We sell display figures to adult collectors and want to add a poseable figure of a two-legged humanoid robot (a mecha). It has no power: the owner sets each joint by hand and puts the figure on a shelf.

1. Quantity: about 100 figures a year, made to order.
2. Size: 200 mm tall, to match the scale of our range. No more than 155 mm wide at rest with the arms down, so that it fits our box.
3. Mass: no more than 250 g.
4. Standing: on its own two feet, with no support, on a shelf up to 5 degrees out of level.
5. Movement: head, waist, shoulders and wrists turn all the way round, and the head also tilts 10 degrees each way. Arms lift 50 degrees sideways. Elbows fold by 150 degrees, so that a fist comes up to the shoulder. Hips swing 90 degrees forward and back, knees bend 80 degrees, and ankles tilt 20 degrees each way from the standing position.
6. Holding: a pose stays as set, with no springing back. Every joint holds at least 1.5 times what the figure's own weight asks of it, with the arms held out level, or with the feet side by side and the knees bent.
7. Upkeep: joints will be worked for years. An owner must be able to restore a slack joint with an ordinary hand tool, from outside and without new parts.
8. Look: blocky armour, a helmet with a visor, a broad chest, and heavy forearms and feet. One grey colour, unpainted. No fasteners may show from the front with the arms down.
9. Use: indoors and dry, by people of 14 and over. Small parts are acceptable.

## Design

**What the weight asks**

I size the joints for the full 250 g, or 2.45 N. With the feet side by side, each leg carries 1.23 N. The weight can lie as far forward as the toe, 35 mm ahead of the ankle, so an ankle needs 1.23 × 35 = 43 N mm. The knee is worse. With the shin leaning back 36 degrees, the knee is 42 × sin 36 = 25 mm behind the ankle and 60 mm behind the toe, which gives 74 N mm. At the hips, about 165 g of trunk, head and arms may lean out level with its centre some 75 mm away: 0.81 N per hip, or 61 N mm. A whole arm weighs about 50 g, or 0.49 N. With its centre half way along the 86 mm reach, the shoulder needs 21 N mm. Lifted 60 degrees sideways, the arm's centre is 47 mm out from its hinge and 76 mm from the ball: 23 and 37 N mm. With the trunk level and one arm lifted, the waist needs 0.49 × (76 − 33) = 21 N mm. Brief item 6 multiplies all of these by 1.5, so the knee sets the standard at 111 N mm.

**How a joint holds**

The simple answer is a tight peg or a snap-in ball. At 100 figures a year I want to print the links, and a printed face comes out within about 0.3 mm. A peg meant to be 0.2 mm tight can come out 0.1 mm loose, and nobody can tighten it later. Squeezing a fork onto its tongue can be adjusted, but it bends the cheeks by whatever the gap happens to be.

So each joint gets a screw that presses its rubbing faces together, with two disc springs (8 x 3.2 x 0.3) under the head. The screw is set by a travel from first touch, so printed sizes drop out. At knee and ankle, 0.35 mm gives 100 N. If the nylon wears by 0.05 mm, the force falls only to 90 N.

In a hinge, the screw's thread is in the tongue. It draws the tongue against a raised ring on one cheek, and its tip runs free in a blind hole in the other, so the fork isn't bent. The leg rings run from 4.5 to 6 mm radius. At a friction of 0.25 the ring alone holds 100 × 0.25 × 5.25 = 131 N mm. Arm rings run from 3 to 4.5 mm and get 53 N, which gives 50 N mm.

Waist and hips are swivels: a 9 mm pilot inside a 14 mm ring. A hip at 90 N holds 90 × 0.25 × 6.25 = 141 N mm, and the waist at 53 N holds 83.

A turning joint drags its screw's head, so a plain screw would work loose. I use screws with a locking patch in brass heat-set inserts. The patch holds at least 80 N mm against a drag of at most 35, and it still lets the owner reset the screw.

**Where a ball is worth having**

Neck, shoulders and wrists must turn all round, and the head must also tilt, so these five get an 11 mm ball between two 90 degree cups. The front cup is in the link. The rear one is in a cap that rests on a heel and is drawn down by a 2.9 mm tapping screw. One cap shape serves all five. The heel takes part of the force: of a shoulder screw's 90 N, 90 × 5.25 / 14.75 = 32 N reach the ball, which holds at least 2 × 32 × 0.25 × 5.5 = 88 N mm. Neck and wrists, at 38 N, hold 37. Head and fist are lighter than an arm and end within 33 mm of the ball, so they ask under 0.49 × 33 = 16 N mm.

I considered balls at the hips, which would let the legs spread. A socket runs 20.9 mm in from its mouth. The pelvis block and the thigh are each 21.5 mm wide, so two sockets don't fit in the pelvis, and one in a thigh leaves 0.6 mm of wall. The hips stay swivels and swing only fore and aft.

The arms must lift 50 degrees sideways. If the shoulder ball did this, its 7 mm stem would leave the chest with its upper edge 5 × tan 50 + 3.5 / cos 50 = 11.4 mm above the ball's centre. The chest ends 10 mm above it. So the ball mainly turns the arm, and a separate hinge inside the upper arm's round inner corner lifts it, by up to 60 degrees.

**Elbow**

One pivot can't fold 150 degrees between blocks this thick: the upper pivot stops at 109 degrees and the lower at 78. I put a link with two pivots, 16.6 mm apart, between the arm and the forearm. Both pivots lie 4 mm forward of the arm's middle. With the upper one at 90 degrees, the lower still has its full 78, so the elbow folds 168. Webs behind the link stop each pivot about 6 degrees past straight.

**Legs and feet**

The hip is 27 mm above the knee, and the knee 42 mm above the ankle. The thigh's rear lower corner is rounded to 6 mm, which keeps it within 10.1 mm of the knee axis; the shin's top face lies at 10.3 mm, so the knee bends to 92 degrees. The foot is 62 mm long and 32.5 mm wide. Its flat sole ends 17.4 mm behind the hip axis. Even with the weight right over that axis and 110 mm up, the figure tips backward only at atan(17.4 / 110) = 9 degrees.

**Nylon powder**

There are 24 printed pieces in 16 shapes. Sixteen moulds make no sense for 100 figures. Filament printing would need supports inside the hollow links. I choose PA12 powder printing: it needs no supports, the nylon is tough and bears rubbing, and grey pieces go out as printed.

It asks for several things:
- Skins are 1.5 mm thick. The chest box alone, 48.5 x 27 x 24 mm, would weigh about 31 g if solid.
- Every hollow link needs a way out for the powder: 4.5 mm holes in hidden faces, or an opening that a joint needs anyway.
- The free cheek of each fork stands 0.4 mm from its tongue.
- Ball stems and pilots lie along the layers, where the print is strongest.

Elbow links, fists and caps are solid.

**Hardware and assembly**

I buy eleven M3 x 16 and two M3 x 25 button-head screws, thirteen inserts, five tapping screws, eighteen washers and thirty-six disc springs. The heads are sunk in outer sides, in the back, or under the crotch. There are no motors, so there are no cables.

Legs and arms are built aside, with their inserts pressed in hot and left to cool. Then the torso lies face down. The pelvis goes on its pilot, the legs go on the pelvis, and the shoulder balls and head follow, each closed by its cap. In wells that open upward, the washer and springs are laid in first; elsewhere they ride on the screw. A 2 mm hex key resets every hinge and swivel, and a cross-head driver resets the balls.

**Check against the brief**

1. 100 a year: met; no piece needs its own tooling.
2. Size: met, at 200 mm tall and about 137 mm wide.
3. Mass: I estimate 200 to 225 g. To be weighed.
4. Shelf at 5 degrees: met by calculation, at 9 degrees.
5. Movement: met. Head, waist, shoulders and wrists turn all the way round. The head tilts 15 degrees, arms lift 60, elbows fold 168, hips swing 101 each way, knees bend 92, and ankles tilt 25 or more each way.
6. Holding: met by calculation. The knee is the tightest, with 131 / 74 = 1.8 times. Nothing springs back, as the disc springs push only along the screws. The holding rests on a friction of 0.25, so it is to be tested on the first print.
7. Upkeep: met for wear. A screw that has been right out three times should be replaced.
8. Look: met; with the arms down, no screw head faces forward.
9. Use: met; it has small parts, which the age limit allows.

The weak spots are my own trade-offs:
- The hips don't spread, and each sole's inner edge is 6 mm from the middle line, so with its arms down the upright figure won't balance on one foot.
- In a deep stride with all the weight on one bent leg, the knee could see 2.45 × 60 = 147 N mm, more than its ring holds, and may sink. This stays open: if the buyer, still to be asked, wants that pose held, the knee needs stiffer disc springs.
- The shoulder ball leans only a few degrees, because the block stands 1 mm from the chest.
- The inserts' grip in printed holes is an estimate until the first print is tried.
- The fists are closed and hold nothing.

design.py (build123d, millimetres) builds the pieces and their assembly, and ends with product, the parts list, where each made piece names the folder of its shop programs. Its other words: bodies: what moves as one, the first standing still; joins: how the copies of a body hold; joints: a tree, each at 0 in the pose drawn; flexible: thin and springy; order: each copy with the way it comes from, and how far; show: about six seconds of the product at work; yearly: how many are made in a year; spec: the ratings, loads, sizes and flows of such a product; drives: what moves each axis. Part 1 of 2:

FILE: design.py
"""Poseable mecha figure for collectors of 14 and over: printed nylon links, set by hand and held by friction that a screw adjusts at every joint."""

import math

from build123d import *


# Walls of the printed links
WALL, ROOF_WALL = 1.5, 2.5  # skin, over a fork
ESCAPE_D = 4.5  # holes in hidden faces that let the powder out

# Every face is used as printed, within 0.3: screws close the friction faces, hot inserts form their own seats, and all others stand clear
GAP, LEAD = 0.4, 0.4  # between free faces; lead-in on holes, slots, forks and pilots

# Bought parts: ISO 7380 M3 screws with a locking patch, M3 heat-set inserts, 2.9 tapping screws, ISO 7089 washers and disc springs
SCREW_D, SCREW_L, ANKLE_SCREW_L, SCREW_END = 3, 16, 25, 0.35
BUTTON_D, BUTTON_TOP_D, BUTTON_H, BUTTON_RIM, KEY_AF, KEY_DEPTH = 5.7, 2.4, 1.65, 0.25, 2, 1
INSERT_D, INSERT_L = 4, 5.7  # M3 heat-set insert: its hole, which prints 0.3 to 0.9 under the 4.6 knurl, and its length
TAPPING_D, TAPPING_L, TAPPING_TIP_D, TAPPING_POINT, TAPPING_PILOT = 2.9, 13, 0.6, 2.3, 2.3
PAN_D, PAN_TOP_D, PAN_H, PAN_RIM, CROSS_L, CROSS_W, CROSS_DEPTH = 5.5, 3.6, 2.4, 1.4, 3, 0.7, 1.3
WASHER_BORE, WASHER_D, WASHER_T = 3.2, 7, 0.5
DISC_D, DISC_T, DISC_H = 8, 0.3, 0.55  # free height; flat at 125 N
HOLE_D, WELL_D, WELL_FLOOR, TIP_ROOM = 3.4, 8.6, 2.3, 1  # a screw's hole, and the well that sinks its head and centres springs and washer

# Under each head lie two disc springs, rim to rim, which keep the force as the nylon wears and settles. The screw is set by
# this much from first touch, so no printed size enters; after each, the force in N and the holding torque in N mm at a friction of 0.25
SQUEEZE = {
    "ankle": 0.35,  # 100, 155
    "knee": 0.35,  # 100, 155
    "hip": 0.3,  # 90, 165
    "waist": 0.15,  # 53, 95
    "shoulder": 0.3,  # 90, 105
    "arm": 0.15,  # 53, 65
    "elbow": 0.15,  # 53, 65
    "neck": 0.1,  # 38, 45
    "wrist": 0.1,  # 38, 45
}
# A turning joint drags its screw's head with 35 N mm at most. The screw's patch (DIN 267-28, from 1.25 to 5.75 behind the tip) lies 2.9 or more
# in the insert and holds with 80 to 430 N mm. The insert is melted in to the foot of its lead-in; in the widest hole it bears about 1300 N mm and 400 N

# Hinges: the screw draws the tongue against a friction ring on one cheek, and its tip runs blind in the other, so the fork is never bent.
# The insert is set from the tongue's far side: the screw pulls it inward, and no melt reaches the rubbing face
TONGUE_W, ANKLE_W = 10, 19
ANKLE_HUB_R = 5  # round the insert
LEG_RING_R, ARM_RING_R, RING_W = 6, 4.5, 1.5

# Swivels at waist and hips: a pilot inside a friction ring, with the insert in its end, drawn into its seat by the screw
SWIVEL_RING_R, PILOT_D, PILOT_L, HUB_L = 7, 9, 4.6, 6
SWIVEL_FLOOR = 6.5  # between the pilot's seat and the washer; it puts the screw's patch in the insert

# Ball joints: the ball lies between two 90 degree cups; the rear one is in a cap, which rests on its heel and is drawn down by a screw
BALL_D, STEM_D, WRIST_STEM_D, STEM_R = 11, 7, 6, 0.6
CUP_Y, CUP_END, CUP_LIP = 3, 6, 3  # a cup's rim and floor, and its lip on the stem's side, from the ball's centre
BALL_SUNK, ENTRY_D, ENTRY_SHIFT = 5, 11.5, 1.3  # with the cap off, the ball goes in this far behind its place
CAP_W, CAP_END, CAP_BACK, CAP_SCREW_Z, CAP_SEAT = 13, 15.5, 10.2, 9.5, 6.2
HEEL_W, HEEL_H, CAP_RIB_W, CAP_RIB_FRONT = 1.5, 0.8, 6.5, -9

# Foot, from the ankle axis
FOOT_W, FOOT_TOP_R, ANKLE_Z = 32.5, 3, 26.5
ANKLE_BOSS_R = 6.5  # on the inside of each wall
FOOT_SIDE = [(-35, 0), (-36, 1), (-36, 7), (-24, 20.5), (-19, 22), (-5.5, 35.5), (7.5, 36.5), (12.5, 29), (17, 14.5), (23, 7.5), (26, 3), (26, 0)]  # y, height
POCKET_FRONT, POCKET_FLOOR = -18.5, -12
ANKLE_BACK, RIDGE_SPAN = 36, (5, 9.5)  # leaning back this far, the shin's end lands flat on a ridge in that floor, from and to so far behind its middle
SOLE_HOLES_Y, SOLE_HOLES_PITCH = -5.5, (13, 46)

# Shin, from the knee axis
SHIN_L, SHIN_W, SHIN_D, SHIN_TOP, SHIN_END, SHIN_R = 42, 24.5, 17.5, -10.3, -50.5, 3.5
TONGUE_TOP, TONGUE_R = 6.3, 6
GUARD_W, GUARD_FACE_W, GUARD_H, GUARD_TOP, GUARD_BEVEL = 19, 8.5, 5.5, -24.3, 5.5

# Thigh, from the hip axis
THIGH_L, THIGH_W, THIGH_D, THIGH_TOP_D = 27, 21.5, 23, 15
THIGH_TOP, THIGH_CREASE, THIGH_END, THIGH_ROOF = 9.3, -7.2, -34, -17.7
KNEE_BACK, KNEE_R = 1.5, 6  # the pivot's offset and the rounding that let the knee fold

# Pelvis, from the hip axis
PELVIS_W, PELVIS_D, PELVIS_END, HIP_GAP = 21.5, 22, -10.7, 1
BELT_W, BELT_FRONT_W, BELT_END_D, BELT_Z, BELT_H, BELT_R = 43.5, 33, 10, 14, 8.3, 6
APRON_H, APRON_TOP, APRON_BEVEL, APRON_KNEE, APRON_TUCK, APRON_R = 4, 19.3, 3.8, -2, 5, 12
BELT_HOLES_PITCH = 31

# Torso, from its underside
WAIST_GAP, WAIST_W, BELLY_H, TORSO_D = 1.3, 36.5, 21.5, 24
CHEST_W, CHEST_H, STEP_W, STEP_D = 48.5, 27, 55.4, 18
PLATE_H, PLATE_BEVEL, HEX_AF, HEX_DEPTH = 10, 2.3, 13, 8
WINDOW_W, WINDOW_Z, WINDOW_H, STRUT_W = 4, 3.5, 15, 4
BELLY_PLATE_LOW, BELLY_PLATE_HIGH, BELLY_PLATE_H, BELLY_BEVEL, BELLY_TUCK = 15, 25.5, 7, 5.3, 10
SHOULDER_Z, SHOULDER_GAP = 38.5, 1
NECK_D, NECK_H, NECK_L, NECK_ROOT = 10, 3, 9.5, 4

# Head, from the neck ball
HEAD_END, HEAD_TOP, CROWN_D, CROWN_H = -6.1, 23.5, 21.4, 2.8
BROW_D, BROW_Z, HELMET_D, HELMET_EDGE = 24, 14, 27, 0.8
OPENING_W, OPENING_BACK, OPENING_EDGE = 23.2, -3, -5
FACE_W, FACE_D, MASK_RIDGE, MASK_R = 16.6, 20, -11, 13
VISOR_W, VISOR_D, VISOR_LOW, VISOR_HIGH, VISOR_RISE = 14.8, 17.4, 4.9, 11, 1.6
JAW_HIGH, JAW_LOW, JAW_L, JAW_ANGLE = 3.8, -1.2, 5.2, 48
BADGE_W, BADGE_Y = 8.8, -12.6
CHIN_W, CHIN_Y, CHIN_END, CHIN_H = 3.8, -11.3, -6.7, 4
EAR_W, EAR_D, EAR_STEP_W, EAR_STEP_D = 32.2, 6, 30, 9
EAR_LOW, EAR_HIGH, EAR_PEAK, EAR_PEAK_H = -3.5, 19.3, -6, 4
NECK_FLARE = 2  # room for the neck as the head tilts

# Shoulder block, from the shoulder axis
BLOCK_W, BLOCK_D, BLOCK_TOP, BLOCK_END = 15.8, 24, 13.2, -19.2
BLOCK_HOLE_Z = -12  # the escape hole
RAISE_IN, RAISE_ANGLE = 6.5, 60  # the arm lifts sideways about a pivot this far inside its round inner corner
LUG_UPPER, LUG_LOWER = 34, 45  # slopes of the lug that carries this pivot
FINS, FIN_T, FIN_PITCH, FIN_D, FIN_TOP, FIN_LOW, FIN_ROOT = 3, 2.7, 4.9, 28, 22.8, 6.4, 3.8
GROOVE_W, GROOVE_DEPTH, GROOVE_L, GROOVE_Z, GROOVE_SPAN, GROOVE_PITCH = 1.6, 1, 12.2, -7, 12.3, 3.6

# Upper arm, from the shoulder axis
ARM_L, ARM_W, ARM_D, ARM_TOP, ARM_END, ARM_ROOF, ARM_R = 15.2, 21, 22, 15.6, -22, -7.5, 6
ARM_EDGE = 2  # rounded where the forearm passes
MOUTH_W, MOUTH_DEPTH = 2, 1  # the bevel down each cheek of the elbow fork
POD_W, POD_D, POD_TOP, POD_LOW = 11, 28.5, 16, -3.2
POD_HOLE_D, POD_HOLE_DEPTH, POD_HOLE_Z, POD_COLUMN, POD_ROW = 2, 3, 6.5, 5.3, 3.8
CREST_W, CREST_H = 4.8, 2.6

# Elbow link, from its upper pivot
ELBOW_Y = -4  # both pivots lie forward of the arm's middle, so that the elbow folds past a right angle however they share it
LINK_L, LINK_FRONT, LINK_BACK, LINK_END, LINK_R = 16.6, 5, 7, 5.2, 5
LINK_BEVEL_Y, LINK_BEVEL_Z, LINK_EDGE = 1.5, 3, 2
LINK_PLAY, LINK_STOP_TOP = 0.7, -13.5  # webs behind the link keep the elbow from bending backward

# Forearm, from its middle at the height of the lower elbow pivot
FORE_D, FORE_TOP, FORE_END, FORE_WAIST, FORE_FLOOR = 20.5, 7, -28.2, -12.2, -3.9
FORE_W, FORE_WAIST_W, FORE_END_W, FORE_R = 26.8, 24.8, 20.5, 3.5
FORE_BEVEL, FORE_TOP_R = 4.2, 3  # the bevel over the front of the cheeks, and its blend into their top
FORE_BACK_TOP = 5.7  # the cheeks fall to the height of the web behind the link
FORE_HOLLOW_R = 7  # room for the link's corners

# Fist, from the wrist ball; the palm faces +x
WRIST_L = 10.3
FIST_BACK, FIST_T, FIST_W, FIST_L, FINGERS_T, FINGERS_L = -3.7, 10.7, 17.6, 18.4, 13.3, 10.2
THUMB_X, THUMB_Z, THUMB_W, THUMB_H, THUMB_L, THUMB_SLOPE = 2.7, -19.8, 5, 2.4, 16, 1.2
KNUCKLE_X, KNUCKLE_T, KNUCKLE_W, KNUCKLE_H, KNUCKLE_R = 1.2, 8.4, 15.6, 2.5, 1.5

# Pose, in degrees; right and left are the figure's own
SIDES = {"right": -1, "left": 1}
THIGH_SWING, SHIN_SWING = 6, 10
ARM_LEAN = {"right": 1.3, "left": 2.8}
LINK_SWING = {"right": 12, "left": 31}
FORE_SWING = {"right": 19, "left": 3}
FIST_TURN = {"right": (1.5, -10, 25), "left": (9.5, 12, 56)}

# Worked out
HIP_X = PELVIS_W / 2 + HIP_GAP + THIGH_W / 2
BELT_TOP = BELT_Z + BELT_H
TORSO_H = BELLY_H + CHEST_H
SHOULDER_X = STEP_W / 2 - BALL_SUNK
BLOCK_X = BALL_SUNK + SHOULDER_GAP + BLOCK_W / 2
ARM_X = BLOCK_X + BLOCK_W / 2 + GAP + ARM_W / 2
RAISE_X, RAISE_Z = RAISE_IN - ARM_W / 2, ARM_TOP - RAISE_IN
LINK_STOP = ELBOW_Y + LINK_BACK + LINK_PLAY
FORE_L = -FORE_END - BALL_SUNK
SLOT_W, FOOT_SLOT = TONGUE_W + 2 * GAP, SHIN_W + 2 * GAP
STACK = WASHER_T + 2 * DISC_H - max(SQUEEZE.values())
HUB_R = (PILOT_D + GAP) / 2 + WALL
SWIVEL_SEAT = PILOT_L + GAP + SWIVEL_FLOOR
ON_FLOOR = (Align.CENTER, Align.CENTER, Align.MIN)
HANGING = (Align.CENTER, Align.CENTER, Align.MAX)
REARWARD = (Align.CENTER, Align.MIN, Align.MIN)


# ---------------------------------------------------------------- shared features

def outline(points):
    """A face through the points."""
    with BuildSketch() as sketch:
        with BuildLine():
            Polyline(*points, close=True)
        make_face()
    return sketch.sketch


def mirrored(half):
    """The points of one half and their mirror images."""
    return half + [(-u, v) for u, v in reversed(half) if u]


def turned(points):
    """A solid about z from points (radius, height)."""
    with BuildPart() as solid:
        with BuildSketch(Plane.XZ):
            add(outline(points))
        revolve(axis=Axis.Z)
    return solid.part


def side_plane(x, z=0):
    """The plane across the x axis at x, facing outward."""
    return Plane((x, 0, z), x_dir=(0, 1, 0), z_dir=(math.copysign(1, x), 0, 0))


def pivot(y=0, z=0):
    """The middle of a bore that runs along x."""
    return Plane.YZ.shift_origin((0, y, z))


def ribbed_boss(r, length, reach):
    """A boss down from z = 0, tied to the skin by four ribs."""
    with BuildPart() as boss:
        with BuildSketch():
            Circle(r)
            Rectangle(2 * reach, WALL)
            Rectangle(WALL, 2 * reach)
        extrude(amount=-length)
    return boss.part


def screw_way(seat, face, length):
    """A screw's way down z: a well from the face, which narrows to the washer's seat, then a hole that ends past the tip."""
    well, hole, end = WELL_D / 2, HOLE_D / 2, seat + STACK - length - TIP_ROOM
    return turned([(0, face + WALL), (well + LEAD, face + WALL), (well + LEAD, face), (well, face - LEAD), (well, seat + WASHER_T), (well - WASHER_T, seat),
                   (hole + LEAD, seat), (hole, seat - LEAD), (hole, end), (0, end)])


def tongue_bore(width):
    """The insert's hole through a tongue, along z; it is alike from both sides, so one piece serves both limbs."""
    r, end = INSERT_D / 2, width / 2
    return turned([(0, end), (r + LEAD, end), (r, end - LEAD), (r, LEAD - end), (r + LEAD, -end), (0, -end)])


def friction_ring(r, width):
    """The raised ring on the cheek at +z that a tongue of that width rubs on."""
    face = width / 2
    return turned([(r - RING_W, face), (r, face), (r + GAP, face + GAP), (r - RING_W - GAP, face + GAP)])


def fork_bore(width, face, length=SCREW_L):
    """A screw's way through a fork round a tongue of that width: sunk in the cheek at +z, blind in the other."""
    r, inner = HOLE_D / 2, -width / 2 - GAP
    with BuildPart() as bore:
        add(screw_way(width / 2 + WELL_FLOOR, face, length))
        add(turned([(0, inner), (r + LEAD, inner), (r, inner - LEAD), (0, inner - LEAD)]))
    return bore.part


def pilot(gap):
    """On the face z = 0 of a swivel: the friction ring, as high as the gap, and the pilot inside it."""
    r, inner, end = PILOT_D / 2, SWIVEL_RING_R - RING_W, gap + PILOT_L
    return turned([(0, 0), (SWIVEL_RING_R, 0), (SWIVEL_RING_R, gap), (inner, gap), (inner - GAP, gap - GAP), (r, gap - GAP), (r, end - LEAD), (r - LEAD, end), (0, end)])


def pilot_bore(gap):
    """The insert's hole through the pilot and the hub under it, open behind for powder and melt."""
    r, end, floor = INSERT_D / 2, gap + PILOT_L, -HUB_L - TIP_ROOM
    return turned([(0, end), (r + LEAD, end), (r, end - LEAD), (r, floor), (0, floor)])


def pilot_seat(face):
    """The other half of a swivel, from its rubbing face at z = 0: the pilot's seat, and the screw's way from the far face."""
    r = (PILOT_D + GAP) / 2
    with BuildPart() as seat:
        add(turned([(0, 0), (r + LEAD, 0), (r, LEAD), (r, PILOT_L + GAP), (0, PILOT_L + GAP)]))
        add(screw_way(SWIVEL_SEAT, face, SWIVEL_SEAT))
    return seat.part


def ball_stud(stem_d, length):
    """A ball about the origin, and its stem down to a rounded root at that length."""
    r, neck = stem_d / 2, -math.sqrt(BALL_D**2 - stem_d**2) / 2
    with BuildPart() as stud:
        with BuildSketch(Plane.XZ) as half:
            with BuildLine():
                ThreePointArc((0, BALL_D / 2), (BALL_D / 2, 0), (r, neck))
                Line((r, neck), (r, STEM_R - length))
                RadiusArc((r, STEM_R - length), (r + STEM_R, -length), -STEM_R)
                Polyline((r + STEM_R, -length), (0, -length), (0, BALL_D / 2))
            make_face()
            fillet([v for v in half.vertices() if math.isclose(v.Y, neck)], STEM_R)
        revolve(axis=Axis.Z)
    return stud.part


def cup():
    """The cone along z that touches a ball about the origin."""
    apex = BALL_D / math.sqrt(2)
    return turned([(0, CUP_Y), (apex - CUP_Y, CUP_Y), (apex - CUP_END, CUP_END), (0, CUP_END)])


def socket_boss():
    """What a hollow link keeps solid about a ball: a block for the front cup, and a rib for the cap's screw and heel."""
    top, front = BALL_D / 2 + GAP, (0, CAP_RIB_FRONT, -BALL_SUNK)
    with BuildPart() as boss:
        with Locations(front):
            Box(CAP_W, -CUP_Y - CAP_RIB_FRONT, BALL_SUNK + top + WALL, align=REARWARD)
            Box(CAP_RIB_W, CUP_Y - HEEL_H - CAP_RIB_FRONT, BALL_SUNK + CAP_END + GAP, align=REARWARD)
    return boss.part


def ball_socket(mouth, flare=LEAD):
    """About the ball's centre: the front cup, the ball's way in from -z, and the cap's window to the rear."""
    room, floor = BALL_D / 2 + GAP, -CUP_LIP - GAP
    with BuildPart() as socket:
        with Locations(Plane.XZ):
            add(cup())
        with Locations((0, -CUP_Y, floor)):
            Box(2 * room, 2 * CUP_Y, room - floor, align=REARWARD)
        with Locations((0, CUP_Y - HEEL_H, floor)):
            Box(CAP_W + 2 * GAP, TORSO_D, CAP_END + GAP - floor, align=REARWARD)
        with BuildPart():
            for z, wider in ((-CUP_LIP, 0), (flare - mouth, 0), (-mouth - LEAD, flare + LEAD)):
                with BuildSketch(Plane.XY.offset(z)):
                    with Locations((0, ENTRY_SHIFT / 2)):
                        SlotCenterToCenter(ENTRY_SHIFT, ENTRY_D + 2 * wider, rotation=90)
            loft(ruled=True)
        with Locations(Plane.ZX.shift_origin((0, 0, CAP_SCREW_Z))):
            r, top, end = TAPPING_PILOT / 2, CUP_Y - HEEL_H, CAP_SEAT + STACK - TAPPING_L - TIP_ROOM
            add(turned([(0, top), (r + LEAD, top), (r, top - LEAD), (r, end), (0, end)]))
    return socket.part


def fork_lead(z, inward, back):
    """The lead-in on both cheeks at a fork's open end, as far to the rear as y = back."""
    with BuildPart() as lead:
        with BuildSketch(Plane.XZ.offset(-back)):
            add(outline(mirrored([(SLOT_W / 2 + LEAD, z), (SLOT_W / 2, z + inward * LEAD)])))
        extrude(amount=back + THIGH_D, dir=(0, -1, 0))
    return lead.part


# ---------------------------------------------------------------- legs

def make_left_foot():
    """A hollow wedge with two walls that carry the ankle screw, and a ridge between them that stops the shin."""
    side = outline([(y, height - ANKLE_Z) for y, height in FOOT_SIDE])
    crest, hollow = (Vector(y, SHIN_END + SHIN_L).rotate(Axis.Z, -ANKLE_BACK) for y in RIDGE_SPAN)
    ridge = [(crest.X - (crest.Y - POCKET_FLOOR), POCKET_FLOOR), crest, hollow]
    pocket = outline([(POCKET_FRONT, POCKET_FLOOR), *ridge, (SHIN_L, hollow.Y), (SHIN_L, SHIN_L), (POCKET_FRONT, SHIN_L)])
    with BuildPart() as foot:
        with BuildSketch(Plane.YZ) as flank:
            add(side)
            fillet(flank.vertices().sort_by(Axis.Y)[-2:], FOOT_TOP_R)
        extrude(amount=FOOT_W / 2, both=True)
        with BuildSketch(Plane.YZ):  # open to the rear
            add(pocket)
        extrude(amount=FOOT_SLOT / 2, both=True, mode=Mode.SUBTRACT)
        rim = [e for e in foot.edges() if math.isclose(abs(e.center().X), FOOT_SLOT / 2) and e.center().Z > 0]
        chamfer(rim, LEAD)
        with BuildPart(mode=Mode.SUBTRACT):  # two rooms and a rib between them
            with BuildSketch(Plane.YZ):
                add(side)
                add(pocket, mode=Mode.SUBTRACT)
                offset(amount=-WALL, kind=Kind.INTERSECTION)
            extrude(amount=FOOT_W / 2 - WALL, both=True)
            Box(WALL, 2 * SHIN_L, 2 * SHIN_L, mode=Mode.SUBTRACT)
        with BuildSketch(Plane.XY.offset(-ANKLE_Z)):
            with Locations((0, SOLE_HOLES_Y)):
                with GridLocations(*SOLE_HOLES_PITCH, 2, 2):
                    Circle(ESCAPE_D / 2)
        extrude(amount=WALL, mode=Mode.SUBTRACT)
        inner = ANKLE_W / 2 + GAP
        with Locations(*(side_plane(s * inner) for s in SIDES.values())):
            Cylinder(ANKLE_BOSS_R, FOOT_SLOT / 2 - inner, align=ON_FLOOR)
        with Locations(pivot()):
            add(friction_ring(LEG_RING_R, ANKLE_W))
            add(fork_bore(ANKLE_W, FOOT_W / 2, ANKLE_SCREW_L), mode=Mode.SUBTRACT)
    return foot.part


def make_right_foot():
    left = make_left_foot()
    with BuildPart() as foot:
        mirror(left, about=Plane.YZ)
    return foot.part


def make_shin():
    """A shell with the knee tongue above and a bevelled guard in front."""
    channel = ANKLE_BOSS_R + GAP
    with BuildPart() as shin:
        with BuildSketch(Plane.XZ) as front:
            add(outline(mirrored([(SHIN_W / 2, SHIN_TOP), (SHIN_W / 2, SHIN_END)])))
            fillet(front.vertices().group_by(Axis.Y)[-1], SHIN_R)
        extrude(amount=SHIN_D / 2, both=True)
        with BuildSketch(Plane.YZ) as tongue:
            add(outline(mirrored([(SHIN_D / 2, TONGUE_TOP), (SHIN_D / 2, SHIN_TOP)])))
            fillet(tongue.vertices().group_by(Axis.Y)[-1], TONGUE_R)
        extrude(amount=TONGUE_W / 2, both=True)
        for proud, width, top in ((0, GUARD_W, GUARD_TOP), (GUARD_H, GUARD_FACE_W, GUARD_TOP - GUARD_BEVEL)):
            with BuildSketch(Plane.XZ.offset(SHIN_D / 2 + proud)):
                add(outline(mirrored([(width / 2, top), (width / 2, SHIN_END)])))
        loft(ruled=True)
        with BuildPart(mode=Mode.SUBTRACT):  # open below, with a hub across for the ankle's insert
            with BuildSketch(Plane.XY.offset(SHIN_END)):
                Rectangle(SHIN_W - 2 * WALL, SHIN_D - 2 * WALL)
            extrude(amount=SHIN_TOP - ROOF_WALL - SHIN_END)
            with BuildSketch(Plane.XY.offset(SHIN_END)):
                with Locations((0, WALL - SHIN_D / 2)):
                    add(outline(mirrored([(GUARD_W / 2 - WALL / 2, 0), (GUARD_FACE_W / 2 - WALL / 2, -GUARD_H)])))
            extrude(amount=GUARD_TOP - GUARD_BEVEL - WALL - SHIN_END, dir=(0, 0, 1))
            with BuildSketch(*(side_plane(s * (ANKLE_W / 2 - WALL), -SHIN_L) for s in SIDES.values())):
                Rectangle(SHIN_D, 2 * (-SHIN_END - SHIN_L))
            extrude(amount=SHIN_W / 2, mode=Mode.SUBTRACT)
            with Locations(pivot(z=-SHIN_L)):
                Cylinder(ANKLE_HUB_R, ANKLE_W, mode=Mode.SUBTRACT)
        for s in SIDES.values():  # channels that let the foot's bosses slide up to the ankle
            with BuildSketch(Plane.YZ.offset(s * ANKLE_W / 2)):
                with Locations((0, -SHIN_L - channel)):
                    SlotCenterToCenter(2 * channel, 2 * channel, rotation=90)
            extrude(amount=s * SHIN_W / 2, mode=Mode.SUBTRACT)
        with Locations(pivot()):
            add(tongue_bore(TONGUE_W), mode=Mode.SUBTRACT)
        with Locations(pivot(z=-SHIN_L)):
            add(tongue_bore(ANKLE_W), mode=Mode.SUBTRACT)
    return shin.part


def make_left_thigh():
    """A faceted shell with the hip pilot's seat in its inner side and the knee fork below."""
    upper = [(THIGH_TOP_D / 2, THIGH_TOP), (THIGH_D / 2, THIGH_CREASE)]
    with BuildPart() as thigh:
        with BuildSketch(Plane.YZ) as side:
            add(outline(mirrored(upper + [(THIGH_D / 2, THIGH_END)])))
            fillet(side.vertices().group_by(Axis.Y)[0].sort_by(Axis.X)[-1], KNEE_R)
        extrude(amount=THIGH_W / 2, both=True)
        with Locations((0, 0, THIGH_ROOF)):
            Box(SLOT_W, THIGH_D, THIGH_L, align=HANGING, mode=Mode.SUBTRACT)
        add(fork_lead(THIGH_END, 1, THIGH_D / 2), mode=Mode.SUBTRACT)
        with BuildPart(mode=Mode.SUBTRACT):  # the room inside
            with BuildSketch(Plane.YZ):
                add(outline(mirrored(upper + [(THIGH_D / 2, THIGH_ROOF + ROOF_WALL - WALL)])))
                offset(amount=-WALL, kind=Kind.INTERSECTION)
            extrude(amount=THIGH_W / 2 - WALL, both=True)
            with Locations(pivot()):
                Cylinder(HUB_R, THIGH_W, mode=Mode.SUBTRACT)
        with BuildSketch(Plane.XY.offset(THIGH_ROOF)):
            with GridLocations(0, THIGH_D / 2, 1, 2):
                Circle(ESCAPE_D / 2)
        extrude(amount=ROOF_WALL, mode=Mode.SUBTRACT)
        with Locations(pivot(KNEE_BACK, -THIGH_L)):
            add(friction_ring(LEG_RING_R, TONGUE_W))
            add(fork_bore(TONGUE_W, THIGH_W / 2), mode=Mode.SUBTRACT)
        with Locations(Plane.YZ.offset(-THIGH_W / 2)):
            add(pilot_seat(THIGH_W), mode=Mode.SUBTRACT)
    return thigh.part


def make_right_thigh():
    left = make_left_thigh()
    with BuildPart() as thigh:
        mirror(left, about=Plane.YZ)
    return thigh.part


# ---------------------------------------------------------------- trunk and head

def make_pelvis():
    """The belt over a narrow block with a bevelled apron; it carries the hip pilots, and the waist screw goes up through it."""
    front, back = -PELVIS_D / 2 - APRON_H, PELVIS_D / 2
    hips, waist = [side_plane(s * PELVIS_W / 2) for s in SIDES.values()], Plane.YX.offset(-BELT_TOP)
    belt = outline(mirrored([(BELT_FRONT_W / 2, back), (BELT_W / 2, BELT_END_D / 2), (BELT_W / 2, -BELT_END_D / 2), (BELT_FRONT_W / 2, -back)]))
    with BuildPart() as pelvis:
        with Locations((0, 0, PELVIS_END)):
            Box(PELVIS_W, PELVIS_D, BELT_TOP - PELVIS_END, align=ON_FLOOR)
        for proud, inset in ((0, 0), (APRON_H, APRON_BEVEL)):
            with BuildSketch(Plane.XZ.offset(back + proud)):
                add(outline(mirrored([(PELVIS_W / 2 - inset, APRON_TOP - inset), (PELVIS_W / 2 - inset, PELVIS_END)])))
        loft(ruled=True)
        with BuildSketch(Plane.YZ) as side:
            add(outline([(front, BELT_TOP), (front, APRON_KNEE), (front + APRON_TUCK, PELVIS_END), (back - APRON_TUCK, PELVIS_END), (back, PELVIS_END + APRON_TUCK), (back, BELT_TOP)]))
            fillet(side.vertices().group_by(Axis.X)[0].sort_by(Axis.Y)[0], APRON_R)
        extrude(amount=PELVIS_W, both=True, mode=Mode.INTERSECT)
        with BuildSketch(Plane.XY.offset(BELT_Z)) as plan:
            add(belt)
            columns = plan.vertices().group_by(Axis.X)
            fillet(columns[0] + columns[-1], BELT_R)
        extrude(amount=BELT_H, dir=(0, 0, 1))
        with BuildPart(mode=Mode.SUBTRACT):  # the room inside
            with BuildSketch(Plane.YZ):
                add(outline(mirrored([(back, BELT_TOP), (back, PELVIS_END + APRON_TUCK), (back - APRON_TUCK, PELVIS_END)])))
                offset(amount=-WALL, kind=Kind.INTERSECTION)
            extrude(amount=PELVIS_W / 2 - WALL, both=True)
            with BuildSketch(Plane.XY.offset(BELT_Z + WALL)):
                offset(belt, amount=-WALL, kind=Kind.INTERSECTION)
            extrude(amount=BELT_H - 2 * WALL, dir=(0, 0, 1))
            with Locations(*hips):
                Cylinder(HUB_R, HUB_L, align=HANGING, mode=Mode.SUBTRACT)
            with Locations(waist):
                Cylinder(HUB_R, BELT_TOP - PELVIS_END, align=ON_FLOOR, mode=Mode.SUBTRACT)
        with BuildSketch(Plane.XY.offset(BELT_Z)):
            with GridLocations(BELT_HOLES_PITCH, 0, 2, 1):
                Circle(ESCAPE_D / 2)
        extrude(amount=WALL, mode=Mode.SUBTRACT)
        with Locations(*hips):
            add(pilot(HIP_GAP))
            add(pilot_bore(HIP_GAP), mode=Mode.SUBTRACT)
        with Locations(waist):
            add(pilot_seat(BELT_TOP - PELVIS_END), mode=Mode.SUBTRACT)
    return pelvis.part


def window_x(z):
    """The inner edge of an abdomen window at that height."""
    return WAIST_W / 2 - STRUT_W - WINDOW_W + (CHEST_W - WAIST_W) / 2 * z / BELLY_H


def belly_width(z):
    """The width of the abdomen's raised middle at that height."""
    return BELLY_PLATE_LOW + (BELLY_PLATE_HIGH - BELLY_PLATE_LOW) * z / (BELLY_H + PLATE_BEVEL)


def make_torso():
    """Chest and abdomen, with the waist pilot, the shoulder sockets and the neck."""
    front, chest_z, high = -TORSO_D / 2, BELLY_H + CHEST_H / 2, WINDOW_Z + WINDOW_H
    window = [(window_x(WINDOW_Z), WINDOW_Z), (window_x(WINDOW_Z) + WINDOW_W, WINDOW_Z), (window_x(high) + WINDOW_W, high), (window_x(high), high)]
    plate_face = Plane.XZ.offset(PLATE_H - front).shift_origin((0, front - PLATE_H, chest_z))
    shoulders = [Pos(s * SHOULDER_X, 0, SHOULDER_Z) * Rot(0, -90 * s, 0) for s in SIDES.values()]
    with BuildPart() as torso:
        with BuildSketch(Plane.XZ):  # the back is plain
            add(outline(mirrored([(CHEST_W / 2, TORSO_H), (CHEST_W / 2, BELLY_H), (WAIST_W / 2, 0)])))
            for s in SIDES.values():
                add(outline([(s * x, z) for x, z in window]), mode=Mode.SUBTRACT)
        extrude(amount=TORSO_D / 2, both=True)
        with Locations((0, 0, chest_z)):
            Box(STEP_W, STEP_D, CHEST_H)
        # chest plate with its hexagon
        for back, inset in ((PLATE_H, 0), (0, PLATE_BEVEL)):
            with BuildSketch(plate_face.offset(-back)):
                Rectangle(CHEST_W - 2 * inset, CHEST_H - 2 * inset)
        loft(ruled=True)
        with BuildSketch(plate_face):
            RegularPolygon(HEX_AF / 2, 6, major_radius=False, rotation=30)
        extrude(amount=-HEX_DEPTH, mode=Mode.SUBTRACT)
        # raised middle of the abdomen, tucked in below
        for z, width in ((0, BELLY_PLATE_LOW), (BELLY_H + PLATE_BEVEL, BELLY_PLATE_HIGH)):
            with BuildSketch(Plane.XY.offset(z)):
                add(outline(mirrored([(width / 2, front), (width / 2, front - BELLY_PLATE_H / 2), (width / 2 - BELLY_BEVEL, front - BELLY_PLATE_H)])))
        loft(ruled=True)
        with BuildSketch(Plane.YZ):
            add(outline([(front, 0), (front - BELLY_PLATE_H, BELLY_TUCK), (front - BELLY_PLATE_H, 0)]))
        extrude(amount=BELLY_PLATE_HIGH / 2, both=True, mode=Mode.SUBTRACT)
        with BuildPart(mode=Mode.SUBTRACT):  # the room inside
            with BuildSketch(Plane.XZ):
                add(outline(mirrored([(CHEST_W / 2, TORSO_H), (CHEST_W / 2, BELLY_H), (window_x(BELLY_H), BELLY_H), (window_x(0), 0)])))
                offset(amount=-WALL, kind=Kind.INTERSECTION)
            extrude(amount=TORSO_D / 2 - WALL, both=True)
            for back, inset in ((PLATE_H + WALL, 0), (WALL, PLATE_BEVEL)):
                with BuildSketch(plate_face.offset(-back)):
                    Rectangle(CHEST_W - 2 * (inset + WALL), CHEST_H - 2 * (inset + WALL))
            loft(ruled=True)
            for z in (BELLY_TUCK + WALL, BELLY_H + PLATE_BEVEL + WALL):
                half = belly_width(z) / 2 - WALL
                with BuildSketch(Plane.XY.offset(z)):
                    add(outline(mirrored([(half, 0), (half, front + WALL - BELLY_PLATE_H / 2), (half - BELLY_BEVEL, front + WALL - BELLY_PLATE_H)])))
            loft(ruled=True)
            with BuildSketch(plate_face):
                RegularPolygon(HEX_AF / 2 + WALL, 6, major_radius=False, rotation=30)
            extrude(amount=-HEX_DEPTH - WALL, mode=Mode.SUBTRACT)
            with Locations(Plane.YX):
                add(ribbed_boss(HUB_R, HUB_L, TORSO_D), mode=Mode.SUBTRACT)
            with Locations((0, 0, TORSO_H)):
                add(ribbed_boss(NECK_D / 2, NECK_ROOT, TORSO_D / 2), mode=Mode.SUBTRACT)
            with Locations(*shoulders):
                add(socket_boss(), mode=Mode.SUBTRACT)
        # joints
        with Locations(Plane.YX):
            add(pilot(WAIST_GAP))
            add(pilot_bore(WAIST_GAP), mode=Mode.SUBTRACT)
        with Locations((0, 0, TORSO_H)):
            Cylinder(NECK_D / 2, NECK_H, align=ON_FLOOR)
        with Locations((0, 0, TORSO_H + NECK_L)):
            add(ball_stud(STEM_D, NECK_L - NECK_H))
        with Locations(*shoulders):
            add(ball_socket(BALL_SUNK), mode=Mode.SUBTRACT)
    return torso.part


def make_head():
    """A round helmet with brow band, visor, mask, jaw guards and ear plates."""
    brow_top, r = HEAD_TOP - CROWN_H, HELMET_D / 2
    temple = (OPENING_W / 2, -math.sqrt(HELMET_D**2 - OPENING_W**2) / 2)
    cheek = (FACE_W / 2, -math.sqrt(FACE_D**2 - FACE_W**2) / 2)
    jaw = [(-JAW_L / 2, HEAD_END), (-JAW_L / 2, JAW_LOW), (JAW_L / 2, JAW_HIGH), (JAW_L, JAW_HIGH), (JAW_L, HEAD_END)]
    room_floor = BALL_D / 2 + GAP + WALL
    with BuildPart() as head:
        # helmet, opened in front; its back is plain
        add(turned([(0, HEAD_END), (r, HEAD_END), (r, brow_top - HELMET_EDGE), (r - HELMET_EDGE, brow_top), (0, brow_top)]))
        with BuildSketch(Plane.XY.offset(HEAD_END)):
            add(outline(mirrored([(OPENING_W / 2, OPENING_BACK), (OPENING_W / 2, OPENING_EDGE), (r, OPENING_EDGE), (r, -r)])))
        extrude(amount=BROW_Z - HEAD_END, dir=(0, 0, 1), mode=Mode.SUBTRACT)
        with BuildSketch(Plane.XY.offset(BROW_Z)):
            add(outline(mirrored([(0, 0), temple, (OPENING_W / 2, -r)])))
        extrude(amount=HEAD_TOP, dir=(0, 0, 1), mode=Mode.SUBTRACT)
        # jaw guards
        with BuildPart():
            for s in SIDES.values():
                with BuildSketch(Plane.XZ.rotated((0, 0, s * JAW_ANGLE))):
                    add(outline([(s * u, z) for u, z in jaw]))
                extrude(amount=r, dir=Vector(0, -1, 0).rotate(Axis.Z, s * JAW_ANGLE))
            Cylinder(r, 2 * HEAD_TOP, mode=Mode.INTERSECT)
        # face, ridged mask, visor and chin
        with BuildSketch(Plane.XY.offset(HEAD_END)):
            Circle(FACE_D / 2)
            Rectangle(FACE_W, FACE_D, mode=Mode.INTERSECT)
        extrude(amount=BROW_Z - HEAD_END)
        with BuildSketch(Plane.XY.offset(HEAD_END)):
            with BuildLine():
                half = RadiusArc(cheek, (0, MASK_RIDGE), MASK_R)
                mirror(half, about=Plane.YZ)
                Line(cheek, (-cheek[0], cheek[1]))
            make_face()
        extrude(amount=VISOR_LOW + VISOR_RISE - HEAD_END, dir=(0, 0, 1))
        with BuildPart(mode=Mode.SUBTRACT):
            with BuildSketch(Plane.XZ):
                with BuildLine():
                    sill, lid = (SagittaArc((-VISOR_W / 2, z + rise), (VISOR_W / 2, z + rise), -rise) for z, rise in ((VISOR_LOW, VISOR_RISE), (VISOR_HIGH, VISOR_RISE / 2)))
                    add([sill, lid])
                    Line(sill @ 0, lid @ 0)
                    Line(sill @ 1, lid @ 1)
                make_face()
            extrude(amount=r, dir=(0, -1, 0))
            Cylinder(VISOR_D / 2, 2 * HEAD_TOP, mode=Mode.SUBTRACT)
        with Locations((0, CHIN_Y, CHIN_END)):
            Box(CHIN_W, CHIN_W, CHIN_H, align=REARWARD)
        # brow band, crown and the plate of the badge
        add(turned([(0, BROW_Z), (BROW_D / 2, BROW_Z), (BROW_D / 2, brow_top), (CROWN_D / 2, HEAD_TOP), (0, HEAD_TOP)]))
        with Locations((0, BADGE_Y, BROW_Z)):
            Box(BADGE_W, BADGE_W, brow_top - BROW_Z, align=REARWARD)
        # stepped ear plates under a peak
        for s in SIDES.values():
            with Locations((s * (EAR_W + OPENING_W) / 4, EAR_PEAK, EAR_HIGH - EAR_PEAK_H)):
                Box((EAR_W - OPENING_W) / 2, EAR_STEP_D / 2 - EAR_PEAK, EAR_PEAK_H, align=REARWARD)
            for width, depth in ((EAR_W, EAR_D), (EAR_STEP_W, EAR_STEP_D)):
                with Locations((s * (width + BROW_D) / 4, 0, EAR_LOW)):
                    Box((width - BROW_D) / 2, depth, EAR_HIGH - EAR_LOW, align=ON_FLOOR)
        # the room above the socket
        narrow, wide = VISOR_D / 2 - WALL, CROWN_D / 2 - WALL
        with BuildPart(mode=Mode.SUBTRACT):
            add(turned([(0, room_floor), (narrow, room_floor), (narrow, BROW_Z), (wide, BROW_Z + wide - narrow), (wide, brow_top), (narrow, HEAD_TOP - WALL), (0, HEAD_TOP - WALL)]))
            add(socket_boss(), mode=Mode.SUBTRACT)
        add(ball_socket(-HEAD_END, NECK_FLARE), mode=Mode.SUBTRACT)
    return head.part


# ---------------------------------------------------------------- arms

def make_shoulder_block():
    """A grooved box with three fins, the shoulder ball on its -x side and the arm's lug on its +x side. Its back is like its front."""
    side, lower = BLOCK_W / 2, math.radians(LUG_LOWER)
    eye = Vector(side + GAP + RAISE_IN, RAISE_Z)
    under = eye + ARM_RING_R * Vector(math.sin(lower), -math.cos(lower))
    roots = [(side, point.Y - (point.X - side) * math.tan(math.radians(slope))) for point, slope in ((eye, LUG_UPPER), (under, LUG_LOWER))]
    with BuildPart() as block:
        with Locations((0, 0, BLOCK_END)):
            Box(BLOCK_W, BLOCK_D, BLOCK_TOP - BLOCK_END, align=ON_FLOOR)
        with BuildSketch(*(Plane.YZ.offset((k - (FINS - 1) / 2) * FIN_PITCH) for k in range(FINS))):
            add(outline(mirrored([(FIN_D / 2, FIN_TOP), (FIN_D / 2, FIN_LOW), (BLOCK_D / 2, FIN_ROOT)])))
        extrude(amount=FIN_T / 2, both=True)
        with BuildSketch(Plane.XZ.offset(BLOCK_D / 2), Plane.XZ.offset(-BLOCK_D / 2)):
            with Locations((0, GROOVE_Z)):
                with GridLocations(0, GROOVE_SPAN, 1, 2):
                    Rectangle(GROOVE_L, GROOVE_W)
                with GridLocations(GROOVE_PITCH, 0, 2, 1):
                    Rectangle(GROOVE_W, GROOVE_SPAN)
        extrude(amount=GROOVE_DEPTH, both=True, mode=Mode.SUBTRACT)
        with BuildPart(mode=Mode.SUBTRACT):  # the room inside
            with Locations((0, 0, BLOCK_END + WALL)):
                Box(BLOCK_W - 2 * WALL, BLOCK_D - 2 * (GROOVE_DEPTH + WALL), BLOCK_TOP - BLOCK_END - 2 * WALL, align=ON_FLOOR)
            with Locations(pivot()):
                Cylinder(STEM_D / 2 + WALL, BLOCK_W, mode=Mode.SUBTRACT)
        with Locations(pivot(z=BLOCK_HOLE_Z)):
            Cylinder(ESCAPE_D / 2, BLOCK_W, mode=Mode.SUBTRACT)
        with Locations(side_plane(-BLOCK_X)):
            add(ball_stud(STEM_D, BLOCK_X - side))
        with BuildSketch(Plane.XZ):  # the lug lies inside the upper arm
            add(outline([*roots, under, eye]))
            with Locations(eye):
                Circle(ARM_RING_R)
        extrude(amount=TONGUE_W / 2, both=True)
        with Locations(Plane.XZ * Pos(eye)):
            add(tongue_bore(TONGUE_W), mode=Mode.SUBTRACT)
    return block.part


def make_left_upper_arm():
    """A round-shouldered shell with pod, crest and elbow fork, open on its inner side for the lug. The pod is plain behind."""
    hinge_axis, floor = Plane.ZX.shift_origin((RAISE_X, 0, RAISE_Z)), ARM_ROOF + ROOF_WALL
    stop = (-ARM_W / 2, RAISE_Z + RAISE_IN * math.tan(math.radians(RAISE_ANGLE - LUG_UPPER)))
    with BuildPart() as arm:
        with BuildSketch(Plane.XZ) as front:
            add(outline(mirrored([(ARM_W / 2, ARM_TOP), (ARM_W / 2, ARM_END)])))
            fillet(front.vertices().group_by(Axis.Y)[-1], ARM_R)
        extrude(amount=ARM_D / 2, both=True)
        fillet(arm.edges().filter_by(Axis.X).group_by(Axis.Z)[0], ARM_EDGE)
        with BuildSketch(Plane.YZ):
            add(outline(mirrored([(POD_D / 2, POD_TOP), (POD_D / 2, POD_LOW), (ARM_D / 2, ARM_ROOF)])))
        extrude(amount=POD_W / 2, both=True)
        with BuildSketch(Plane.YZ):
            add(outline(mirrored([(POD_D / 2 - CREST_H, POD_TOP + CREST_H), (POD_D / 2, POD_TOP)])))
        extrude(amount=CREST_W / 2, both=True)
        with BuildSketch(Plane.XZ.offset(POD_D / 2)):
            with Locations((0, POD_HOLE_Z)):
                with GridLocations(POD_COLUMN, POD_ROW, 2, 4):
                    Circle(POD_HOLE_D / 2)
        extrude(amount=-POD_HOLE_DEPTH, mode=Mode.SUBTRACT)
        with BuildSketch(Plane.YZ):
            add(outline([(-POD_D / 2, ARM_END), (LINK_STOP, ARM_END), (LINK_STOP, LINK_STOP_TOP), (POD_D / 2, LINK_STOP_TOP), (POD_D / 2, ARM_ROOF), (-POD_D / 2, ARM_ROOF)]))
        extrude(amount=SLOT_W / 2, both=True, mode=Mode.SUBTRACT)
        add(fork_lead(ARM_END, 1, LINK_STOP), mode=Mode.SUBTRACT)
        with BuildSketch(Plane.XY.offset(ARM_END)):
            add(outline(mirrored([(SLOT_W / 2 + MOUTH_W, -ARM_D / 2), (SLOT_W / 2, MOUTH_DEPTH - ARM_D / 2)])))
        extrude(amount=ARM_ROOF - ARM_END, dir=(0, 0, 1), mode=Mode.SUBTRACT)
        with BuildPart(mode=Mode.SUBTRACT):  # the room inside
            with BuildSketch(Plane.XZ) as room:
                add(outline(mirrored([(ARM_W / 2 - WALL, ARM_TOP - WALL), (ARM_W / 2 - WALL, floor)])))
                fillet(room.vertices().group_by(Axis.Y)[-1], ARM_R - WALL)
            extrude(amount=ARM_D / 2 - WALL, both=True)
            with Locations(*(hinge_axis.offset(s * (ARM_D + SLOT_W) / 4) for s in SIDES.values())):
                Cylinder(WELL_D / 2 + WALL, (ARM_D - SLOT_W) / 2, mode=Mode.SUBTRACT)
        with BuildSketch(Plane.XZ):  # the lug's way in; its upper edge stops the raised arm
            add(outline([stop, (-ARM_W / 2, floor), (RAISE_X, floor), (RAISE_X, RAISE_Z)]))
        extrude(amount=SLOT_W / 2, both=True, mode=Mode.SUBTRACT)
        with BuildSketch(Plane.XY.offset(floor)):
            with Locations(Location((-ARM_W / 2, 0), -90)):
                add(outline(mirrored([(SLOT_W / 2 + LEAD, 0), (SLOT_W / 2, LEAD)])))
        extrude(amount=RAISE_Z - floor, dir=(0, 0, 1), mode=Mode.SUBTRACT)
        with Locations(hinge_axis):
            add(friction_ring(ARM_RING_R, TONGUE_W))
            add(fork_bore(TONGUE_W, POD_D / 2), mode=Mode.SUBTRACT)
        with Locations(pivot(ELBOW_Y, -ARM_L)):
            add(friction_ring(ARM_RING_R, TONGUE_W))
            add(fork_bore(TONGUE_W, ARM_W / 2), mode=Mode.SUBTRACT)
    return arm.part


def make_right_upper_arm():
    left = make_left_upper_arm()
    with BuildPart() as arm:
        mirror(left, about=Plane.YZ)
    return arm.part


def make_elbow_link():
    """The tongue between upper arm and forearm, with an eye at each end."""
    end = -LINK_L - LINK_END
    with BuildPart() as link:
        with BuildSketch(Plane.YZ) as side:
            add(outline([(LINK_BACK, LINK_END), (-LINK_FRONT, LINK_END), (-LINK_FRONT, end + LINK_BEVEL_Z), (LINK_BEVEL_Y - LINK_FRONT, end), (LINK_BACK, end)]))
            fillet(side.vertices().group_by(Axis.X)[-1], LINK_R)
            fillet(side.vertices().group_by(Axis.X)[0].sort_by(Axis.Y)[-1], LINK_EDGE)
        extrude(amount=TONGUE_W / 2, both=True)
        with Locations(pivot(), pivot(z=-LINK_L)):
            add(tongue_bore(TONGUE_W), mode=Mode.SUBTRACT)
    return link.part

def make_left_forearm():
    """A tapered shell with curved sides, the bevelled elbow fork above and the wrist socket below."""
    wrist, room_top, back = (0, 0, -FORE_L), -FORE_HOLLOW_R - WALL, FORE_D / 2
    with BuildPart() as forearm:
        with BuildSketch(Plane.XZ):
            with BuildLine():
                flank = ThreePointArc((FORE_W / 2, FORE_TOP), (FORE_WAIST_W / 2, FORE_WAIST), (FORE_END_W / 2, FORE_END))
                mirror(flank, about=Plane.YZ)
                Line((-FORE_W / 2, FORE_TOP), (FORE_W / 2, FORE_TOP))
                Line((-FORE_END_W / 2, FORE_END), (FORE_END_W / 2, FORE_END))
            make_face()
        extrude(amount=FORE_D / 2, both=True)
        fillet(forearm.faces().sort_by(Axis.Y)[0].edges().filter_by(GeomType.CIRCLE), FORE_R)
        with BuildSketch(Plane.YZ) as side:
            add(outline([(-back, FORE_END), (back, FORE_END), (back, FORE_BACK_TOP), (LINK_STOP, FORE_TOP), (FORE_BEVEL - back, FORE_TOP), (-back, FORE_TOP - FORE_BEVEL)]))
            fillet(side.vertices().group_by(Axis.Y)[-1].sort_by(Axis.X)[0], FORE_TOP_R)
        extrude(amount=FORE_W, both=True, mode=Mode.INTERSECT)
        with BuildSketch(Plane.YZ):
            with Locations((LINK_STOP, FORE_FLOOR)):
                Rectangle(FORE_D, FORE_D, align=(Align.MAX, Align.MIN))
            with Locations((0, FORE_BACK_TOP)):
                Rectangle(FORE_D, FORE_D, align=Align.MIN)
            with Locations((ELBOW_Y, 0)):
                Circle(FORE_HOLLOW_R)
        extrude(amount=SLOT_W / 2, both=True, mode=Mode.SUBTRACT)
        add(fork_lead(FORE_TOP, -1, LINK_STOP), mode=Mode.SUBTRACT)
        with BuildPart(mode=Mode.SUBTRACT):  # the room inside
            for z, width in ((FORE_END + WALL, FORE_END_W), (room_top, FORE_WAIST_W)):
                with BuildSketch(Plane.XY.offset(z)):
                    RectangleRounded(width - 2 * WALL, FORE_D - 2 * WALL, FORE_R - WALL)
            loft(ruled=True)
            with Locations(wrist):
                add(socket_boss(), mode=Mode.SUBTRACT)
        with Locations(pivot(ELBOW_Y)):
            add(friction_ring(ARM_RING_R, TONGUE_W))
            add(fork_bore(TONGUE_W, FORE_W / 2), mode=Mode.SUBTRACT)
        with Locations(wrist):
            add(ball_socket(BALL_SUNK), mode=Mode.SUBTRACT)
    return forearm.part


def make_right_forearm():
    left = make_left_forearm()
    with BuildPart() as forearm:
        mirror(left, about=Plane.YZ)
    return forearm.part


def make_fist():
    """A closed hand with folded fingers, thumb, knuckle plate and wrist ball; one piece serves both arms."""
    end = -WRIST_L - FIST_L
    side = outline([(FIST_BACK + x, end + z) for x, z in ((0, 0), (FINGERS_T, 0), (FINGERS_T, FINGERS_L), (FIST_T, FINGERS_L), (FIST_T, FIST_L), (0, FIST_L))])
    with BuildPart() as fist:
        with BuildSketch(Plane.XZ):
            add(side)
        extrude(amount=FIST_W / 2, both=True)
        with BuildSketch(Plane.YZ.offset(THUMB_X)):
            with Locations((-FIST_W / 2, THUMB_Z)):
                add(outline([(0, THUMB_L / 2), (-THUMB_H, THUMB_L / 2 - THUMB_SLOPE), (-THUMB_H, THUMB_SLOPE - THUMB_L / 2), (0, -THUMB_L / 2)]))
        extrude(amount=THUMB_W / 2, both=True)
        with Locations((KNUCKLE_X, 0, end)):
            Box(KNUCKLE_T, KNUCKLE_W, KNUCKLE_H, align=HANGING)
        fillet(fist.faces().sort_by(Axis.Z)[0].edges(), KNUCKLE_R)
        add(ball_stud(WRIST_STEM_D, WRIST_L))
    return fist.part


def make_ball_cap():
    """The rear cup of a ball joint, about the ball's centre; one piece serves neck, shoulders and wrists"""
    heel, foot = CAP_END - HEEL_W, CUP_Y - HEEL_H
    with BuildPart() as cap:
        with BuildSketch(Plane.YZ):
            add(outline([(CUP_Y, -CUP_LIP), (CAP_BACK, -CUP_LIP), (CAP_BACK, CAP_END), (foot, CAP_END), (foot, heel), (CUP_Y, heel - HEEL_H)]))
        extrude(amount=CAP_W / 2, both=True)
        chamfer(cap.edges().filter_by(Axis.Y), LEAD)
        with Locations(Plane.ZX):
            add(cup(), mode=Mode.SUBTRACT)
        with Locations(Plane.ZX.shift_origin((0, 0, CAP_SCREW_Z))):
            add(screw_way(CAP_SEAT, CAP_BACK, TAPPING_L), mode=Mode.SUBTRACT)
    return cap.part


# ---------------------------------------------------------------- bought parts

def make_screw(length):
    """ISO 7380 M3, with the underside of its head at z = 0."""
    r, head = SCREW_D / 2, BUTTON_D / 2
    with BuildPart() as screw:
        with BuildSketch(Plane.XZ):
            with BuildLine():
                Polyline((BUTTON_TOP_D / 2, BUTTON_H), (0, BUTTON_H), (0, -length), (r - SCREW_END, -length), (r, SCREW_END - length), (r, 0), (head, 0), (head, BUTTON_RIM))
                RadiusArc((head, BUTTON_RIM), (BUTTON_TOP_D / 2, BUTTON_H), -head)
            make_face()
        revolve(axis=Axis.Z)
        with BuildSketch(Plane.XY.offset(BUTTON_H)):
            RegularPolygon(KEY_AF / 2, 6, major_radius=False)
        extrude(amount=-KEY_DEPTH, mode=Mode.SUBTRACT)
    return screw.part


def make_cap_screw():
    """A pan-head screw that forms its own thread."""
    r, head = TAPPING_D / 2, PAN_D / 2
    with BuildPart() as screw:
        add(turned([(0, -TAPPING_L), (TAPPING_TIP_D / 2, -TAPPING_L), (r, TAPPING_POINT - TAPPING_L), (r, 0), (head, 0), (head, PAN_RIM), (PAN_TOP_D / 2, PAN_H), (0, PAN_H)]))
        with BuildSketch(Plane.XY.offset(PAN_H)):
            Rectangle(CROSS_L, CROSS_W)
            Rectangle(CROSS_W, CROSS_L)
        extrude(amount=-CROSS_DEPTH, mode=Mode.SUBTRACT)
    return screw.part


def make_insert():
    """A brass M3 heat-set insert, down from z = 0; its knurl is melted into the nylon and is left plain"""
    with BuildPart() as insert:
        Cylinder(INSERT_D / 2, INSERT_L, align=HANGING)
        Hole(SCREW_D / 2)
    return insert.part


def make_washer():
    """ISO 7089 M3: the springs bear on it."""
    with BuildPart() as washer:
        Cylinder(WASHER_D / 2, WASHER_T, align=ON_FLOOR)
        Hole(WASHER_BORE / 2)
    return washer.part


def make_disc_spring():
    """At its free height, with its rim on z = 0."""
    inner, outer = WASHER_BORE / 2, DISC_D / 2
    return turned([(outer, 0), (outer, DISC_T), (inner, DISC_H), (inner, DISC_H - DISC_T)])


# ---------------------------------------------------------------- places

def swing(degrees):
    """A limb's turn forward."""
    return Rot(-degrees, 0, 0)


THIGH_TO_KNEE = Pos(0, KNEE_BACK, -THIGH_L) * swing(SHIN_SWING - THIGH_SWING)
HIP_Z = ANKLE_Z - (swing(THIGH_SWING) * THIGH_TO_KNEE * Pos(0, 0, -SHIN_L)).position.Z
PELVIS = Pos(0, 0, HIP_Z)
TORSO = PELVIS * Pos(0, 0, BELT_TOP + WAIST_GAP)
HEAD = TORSO * Pos(0, 0, TORSO_H + NECK_L)
THIGH = {n: PELVIS * Pos(s * HIP_X, 0, 0) * swing(THIGH_SWING) for n, s in SIDES.items()}
SHIN = {n: THIGH[n] * THIGH_TO_KNEE for n in SIDES}
ANKLE = {n: SHIN[n] * Pos(0, 0, -SHIN_L) for n in SIDES}
FOOT = {n: ANKLE[n] * swing(-SHIN_SWING) for n in SIDES}
SOCKET = {n: TORSO * Pos(s * SHOULDER_X, 0, SHOULDER_Z) for n, s in SIDES.items()}
SHOULDER = {n: SOCKET[n] * Rot(0, ARM_LEAN[n], 0) for n in SIDES}
BLOCK = {n: SHOULDER[n] * Pos(s * BLOCK_X, 0, 0) * Rot(0, 0, 90 - 90 * s) for n, s in SIDES.items()}
ARM = {n: SHOULDER[n] * Pos(s * ARM_X, 0, 0) for n, s in SIDES.items()}
LUG = {n: ARM[n] * Pos(s * RAISE_X, 0, RAISE_Z) * Rot(0, s * (90 - LUG_LOWER), 0) for n, s in SIDES.items()}
LINK = {n: ARM[n] * Pos(0, ELBOW_Y, -ARM_L) * swing(LINK_SWING[n]) for n in SIDES}
LOWER_ELBOW = {n: LINK[n] * Pos(0, 0, -LINK_L) for n in SIDES}
FOREARM = {n: LOWER_ELBOW[n] * swing(FORE_SWING[n]) * Pos(0, -ELBOW_Y, 0) for n in SIDES}
WRIST = {n: FOREARM[n] * Pos(0, 0, -FORE_L) for n in SIDES}
FIST = {n: WRIST[n] * Rot(*FIST_TURN[n]) for n in SIDES}

OUT = {n: Plane((0, 0, 0), x_dir=(0, 1, 0), z_dir=(s, 0, 0)).location for n, s in SIDES.items()}
DOWN, REAR, FLIPPED = Plane.YX.location, Plane.ZX.location, Rot(180, 0, 0)


def hinge_clamp(place, width=TONGUE_W):
    """The places of a hinge's washer and insert, from the middle of its tongue, where z points to the screw's head."""
    return place * Pos(0, 0, width / 2 + WELL_FLOOR), place * Pos(0, 0, LEAD - width / 2) * FLIPPED


def swivel_clamp(place, gap):
    """The same for a swivel, from the face that carries its pilot."""
    return place * Pos(0, 0, gap + SWIVEL_SEAT), place * Pos(0, 0, gap + PILOT_L - LEAD)


PIVOTS = {
    "waist": swivel_clamp(TORSO * DOWN, WAIST_GAP),
    **{f"{n} hip": swivel_clamp(PELVIS * OUT[n] * Pos(0, 0, PELVIS_W / 2), HIP_GAP) for n in SIDES},
    **{f"{n} knee": hinge_clamp(SHIN[n] * OUT[n]) for n in SIDES},
    **{f"{n} arm": hinge_clamp(LUG[n] * REAR) for n in SIDES},
    **{f"{n} elbow": hinge_clamp(LINK[n] * OUT[n]) for n in SIDES},
    **{f"{n} lower elbow": hinge_clamp(LOWER_ELBOW[n] * OUT[n]) for n in SIDES},
}
ANKLES = {f"{n} ankle": hinge_clamp(ANKLE[n] * OUT[n], ANKLE_W) for n in SIDES}
CAPS = {"neck": HEAD, **{f"{n} shoulder": SOCKET[n] * Rot(0, -90 * s, 0) for n, s in SIDES.items()}, **{f"{n} wrist": WRIST[n] for n in SIDES}}
INSERTS = {joint: insert for joint, (_, insert) in (PIVOTS | ANKLES).items()}
SEATS = {joint: seat for joint, (seat, _) in (PIVOTS | ANKLES).items()} | {joint: cap * Pos(0, CAP_SEAT, CAP_SCREW_Z) * REAR for joint, cap in CAPS.items()}
SPRING_H = {joint: DISC_H - SQUEEZE[joint.split()[-1]] / 2 for joint in SEATS}
RIMS = {joint: seat * Pos(0, 0, WASHER_T + SPRING_H[joint]) for joint, seat in SEATS.items()}
HEADS = {joint: rims * Pos(0, 0, SPRING_H[joint]) for joint, rims in RIMS.items()}

if __name__ == "__main__":
    shin, block, link, fist, cap = make_shin(), make_shoulder_block(), make_elbow_link(), make_fist(), make_ball_cap()
    pivot_screw, ankle_screw, cap_screw = make_screw(SCREW_L), make_screw(ANKLE_SCREW_L), make_cap_screw()
    insert, washer, spring = make_insert(), make_washer(), make_disc_spring()
    assembly = Compound(children=[
        PELVIS * make_pelvis(),  # Pelvis-1
        TORSO * make_torso(),  # Torso-1
        HEAD * make_head(),  # Head-1
        THIGH["right"] * make_right_thigh(),  # Right thigh-1
        THIGH["left"] * make_left_thigh(),  # Left thigh-1
        *[SHIN[n] * shin for n in SIDES],  # Shin
        FOOT["right"] * make_right_foot(),  # Right foot-1
        FOOT["left"] * make_left_foot(),  # Left foot-1
        *[BLOCK[n] * block for n in SIDES],  # Shoulder block
        ARM["right"] * make_right_upper_arm(),  # Right upper arm-1
        ARM["left"] * make_left_upper_arm(),  # Left upper arm-1
        *[LINK[n] * link for n in SIDES],  # Elbow link
        FOREARM["right"] * make_right_forearm(),  # Right forearm-1
        FOREARM["left"] * make_left_forearm(),  # Left forearm-1
        *[FIST[n] * fist for n in SIDES],  # Fist
        *[place * cap for place in CAPS.values()],  # Ball cap
        *[HEADS[joint] * pivot_screw for joint in PIVOTS],  # Pivot screw
        *[HEADS[joint] * ankle_screw for joint in ANKLES],  # Ankle screw
        *[HEADS[joint] * cap_screw for joint in CAPS],  # Cap screw
        *[place * insert for place in INSERTS.values()],  # Insert
        *[place * washer for place in SEATS.values()],  # Washer
        *[place * spring for place in RIMS.values()],  # Disc spring
        *[place * FLIPPED * spring for place in RIMS.values()],  # Disc spring
    ])


# ---------------------------------------------------------------- product

HANDED = ["thigh", "foot", "upper arm", "forearm"]
PRINTED = ["Pelvis", "Torso", "Head", "Shin", "Shoulder block", "Elbow link", "Fist", "Ball cap", *(f"{n.title()} {name}" for name in HANDED for n in SIDES)]
COPY = {"right": 1, "left": 2}
UP, BELOW = (0, 0, 1), (0, 0, -1)

# Ranges from the pose, forward and outward positive; each ends where two pieces meet, and the waist turns all round.
# An elbow's lower pivot has its whole range while the upper one is bent by up to 90 degrees.
# A ball's true limit is a cone; it is given as two ranges through the pose
HIP_RANGE, KNEE_RANGE, ANKLE_RANGE = (-107, 95), (-96, 14), (SHIN_SWING - ANKLE_BACK, 25)
ARM_RANGE = (-0.5, RAISE_ANGLE)
LINK_RANGE = {n: (-5.5 - LINK_SWING[n], 109 - LINK_SWING[n]) for n in SIDES}
FORE_RANGE = {n: (-6.5 - FORE_SWING[n], 78 - FORE_SWING[n]) for n in SIDES}
FULL_TURN = [-180, 180]
NECK_RANGE = {"tilt": [-15, 15], "lean": [-15, 15], "turn": FULL_TURN}
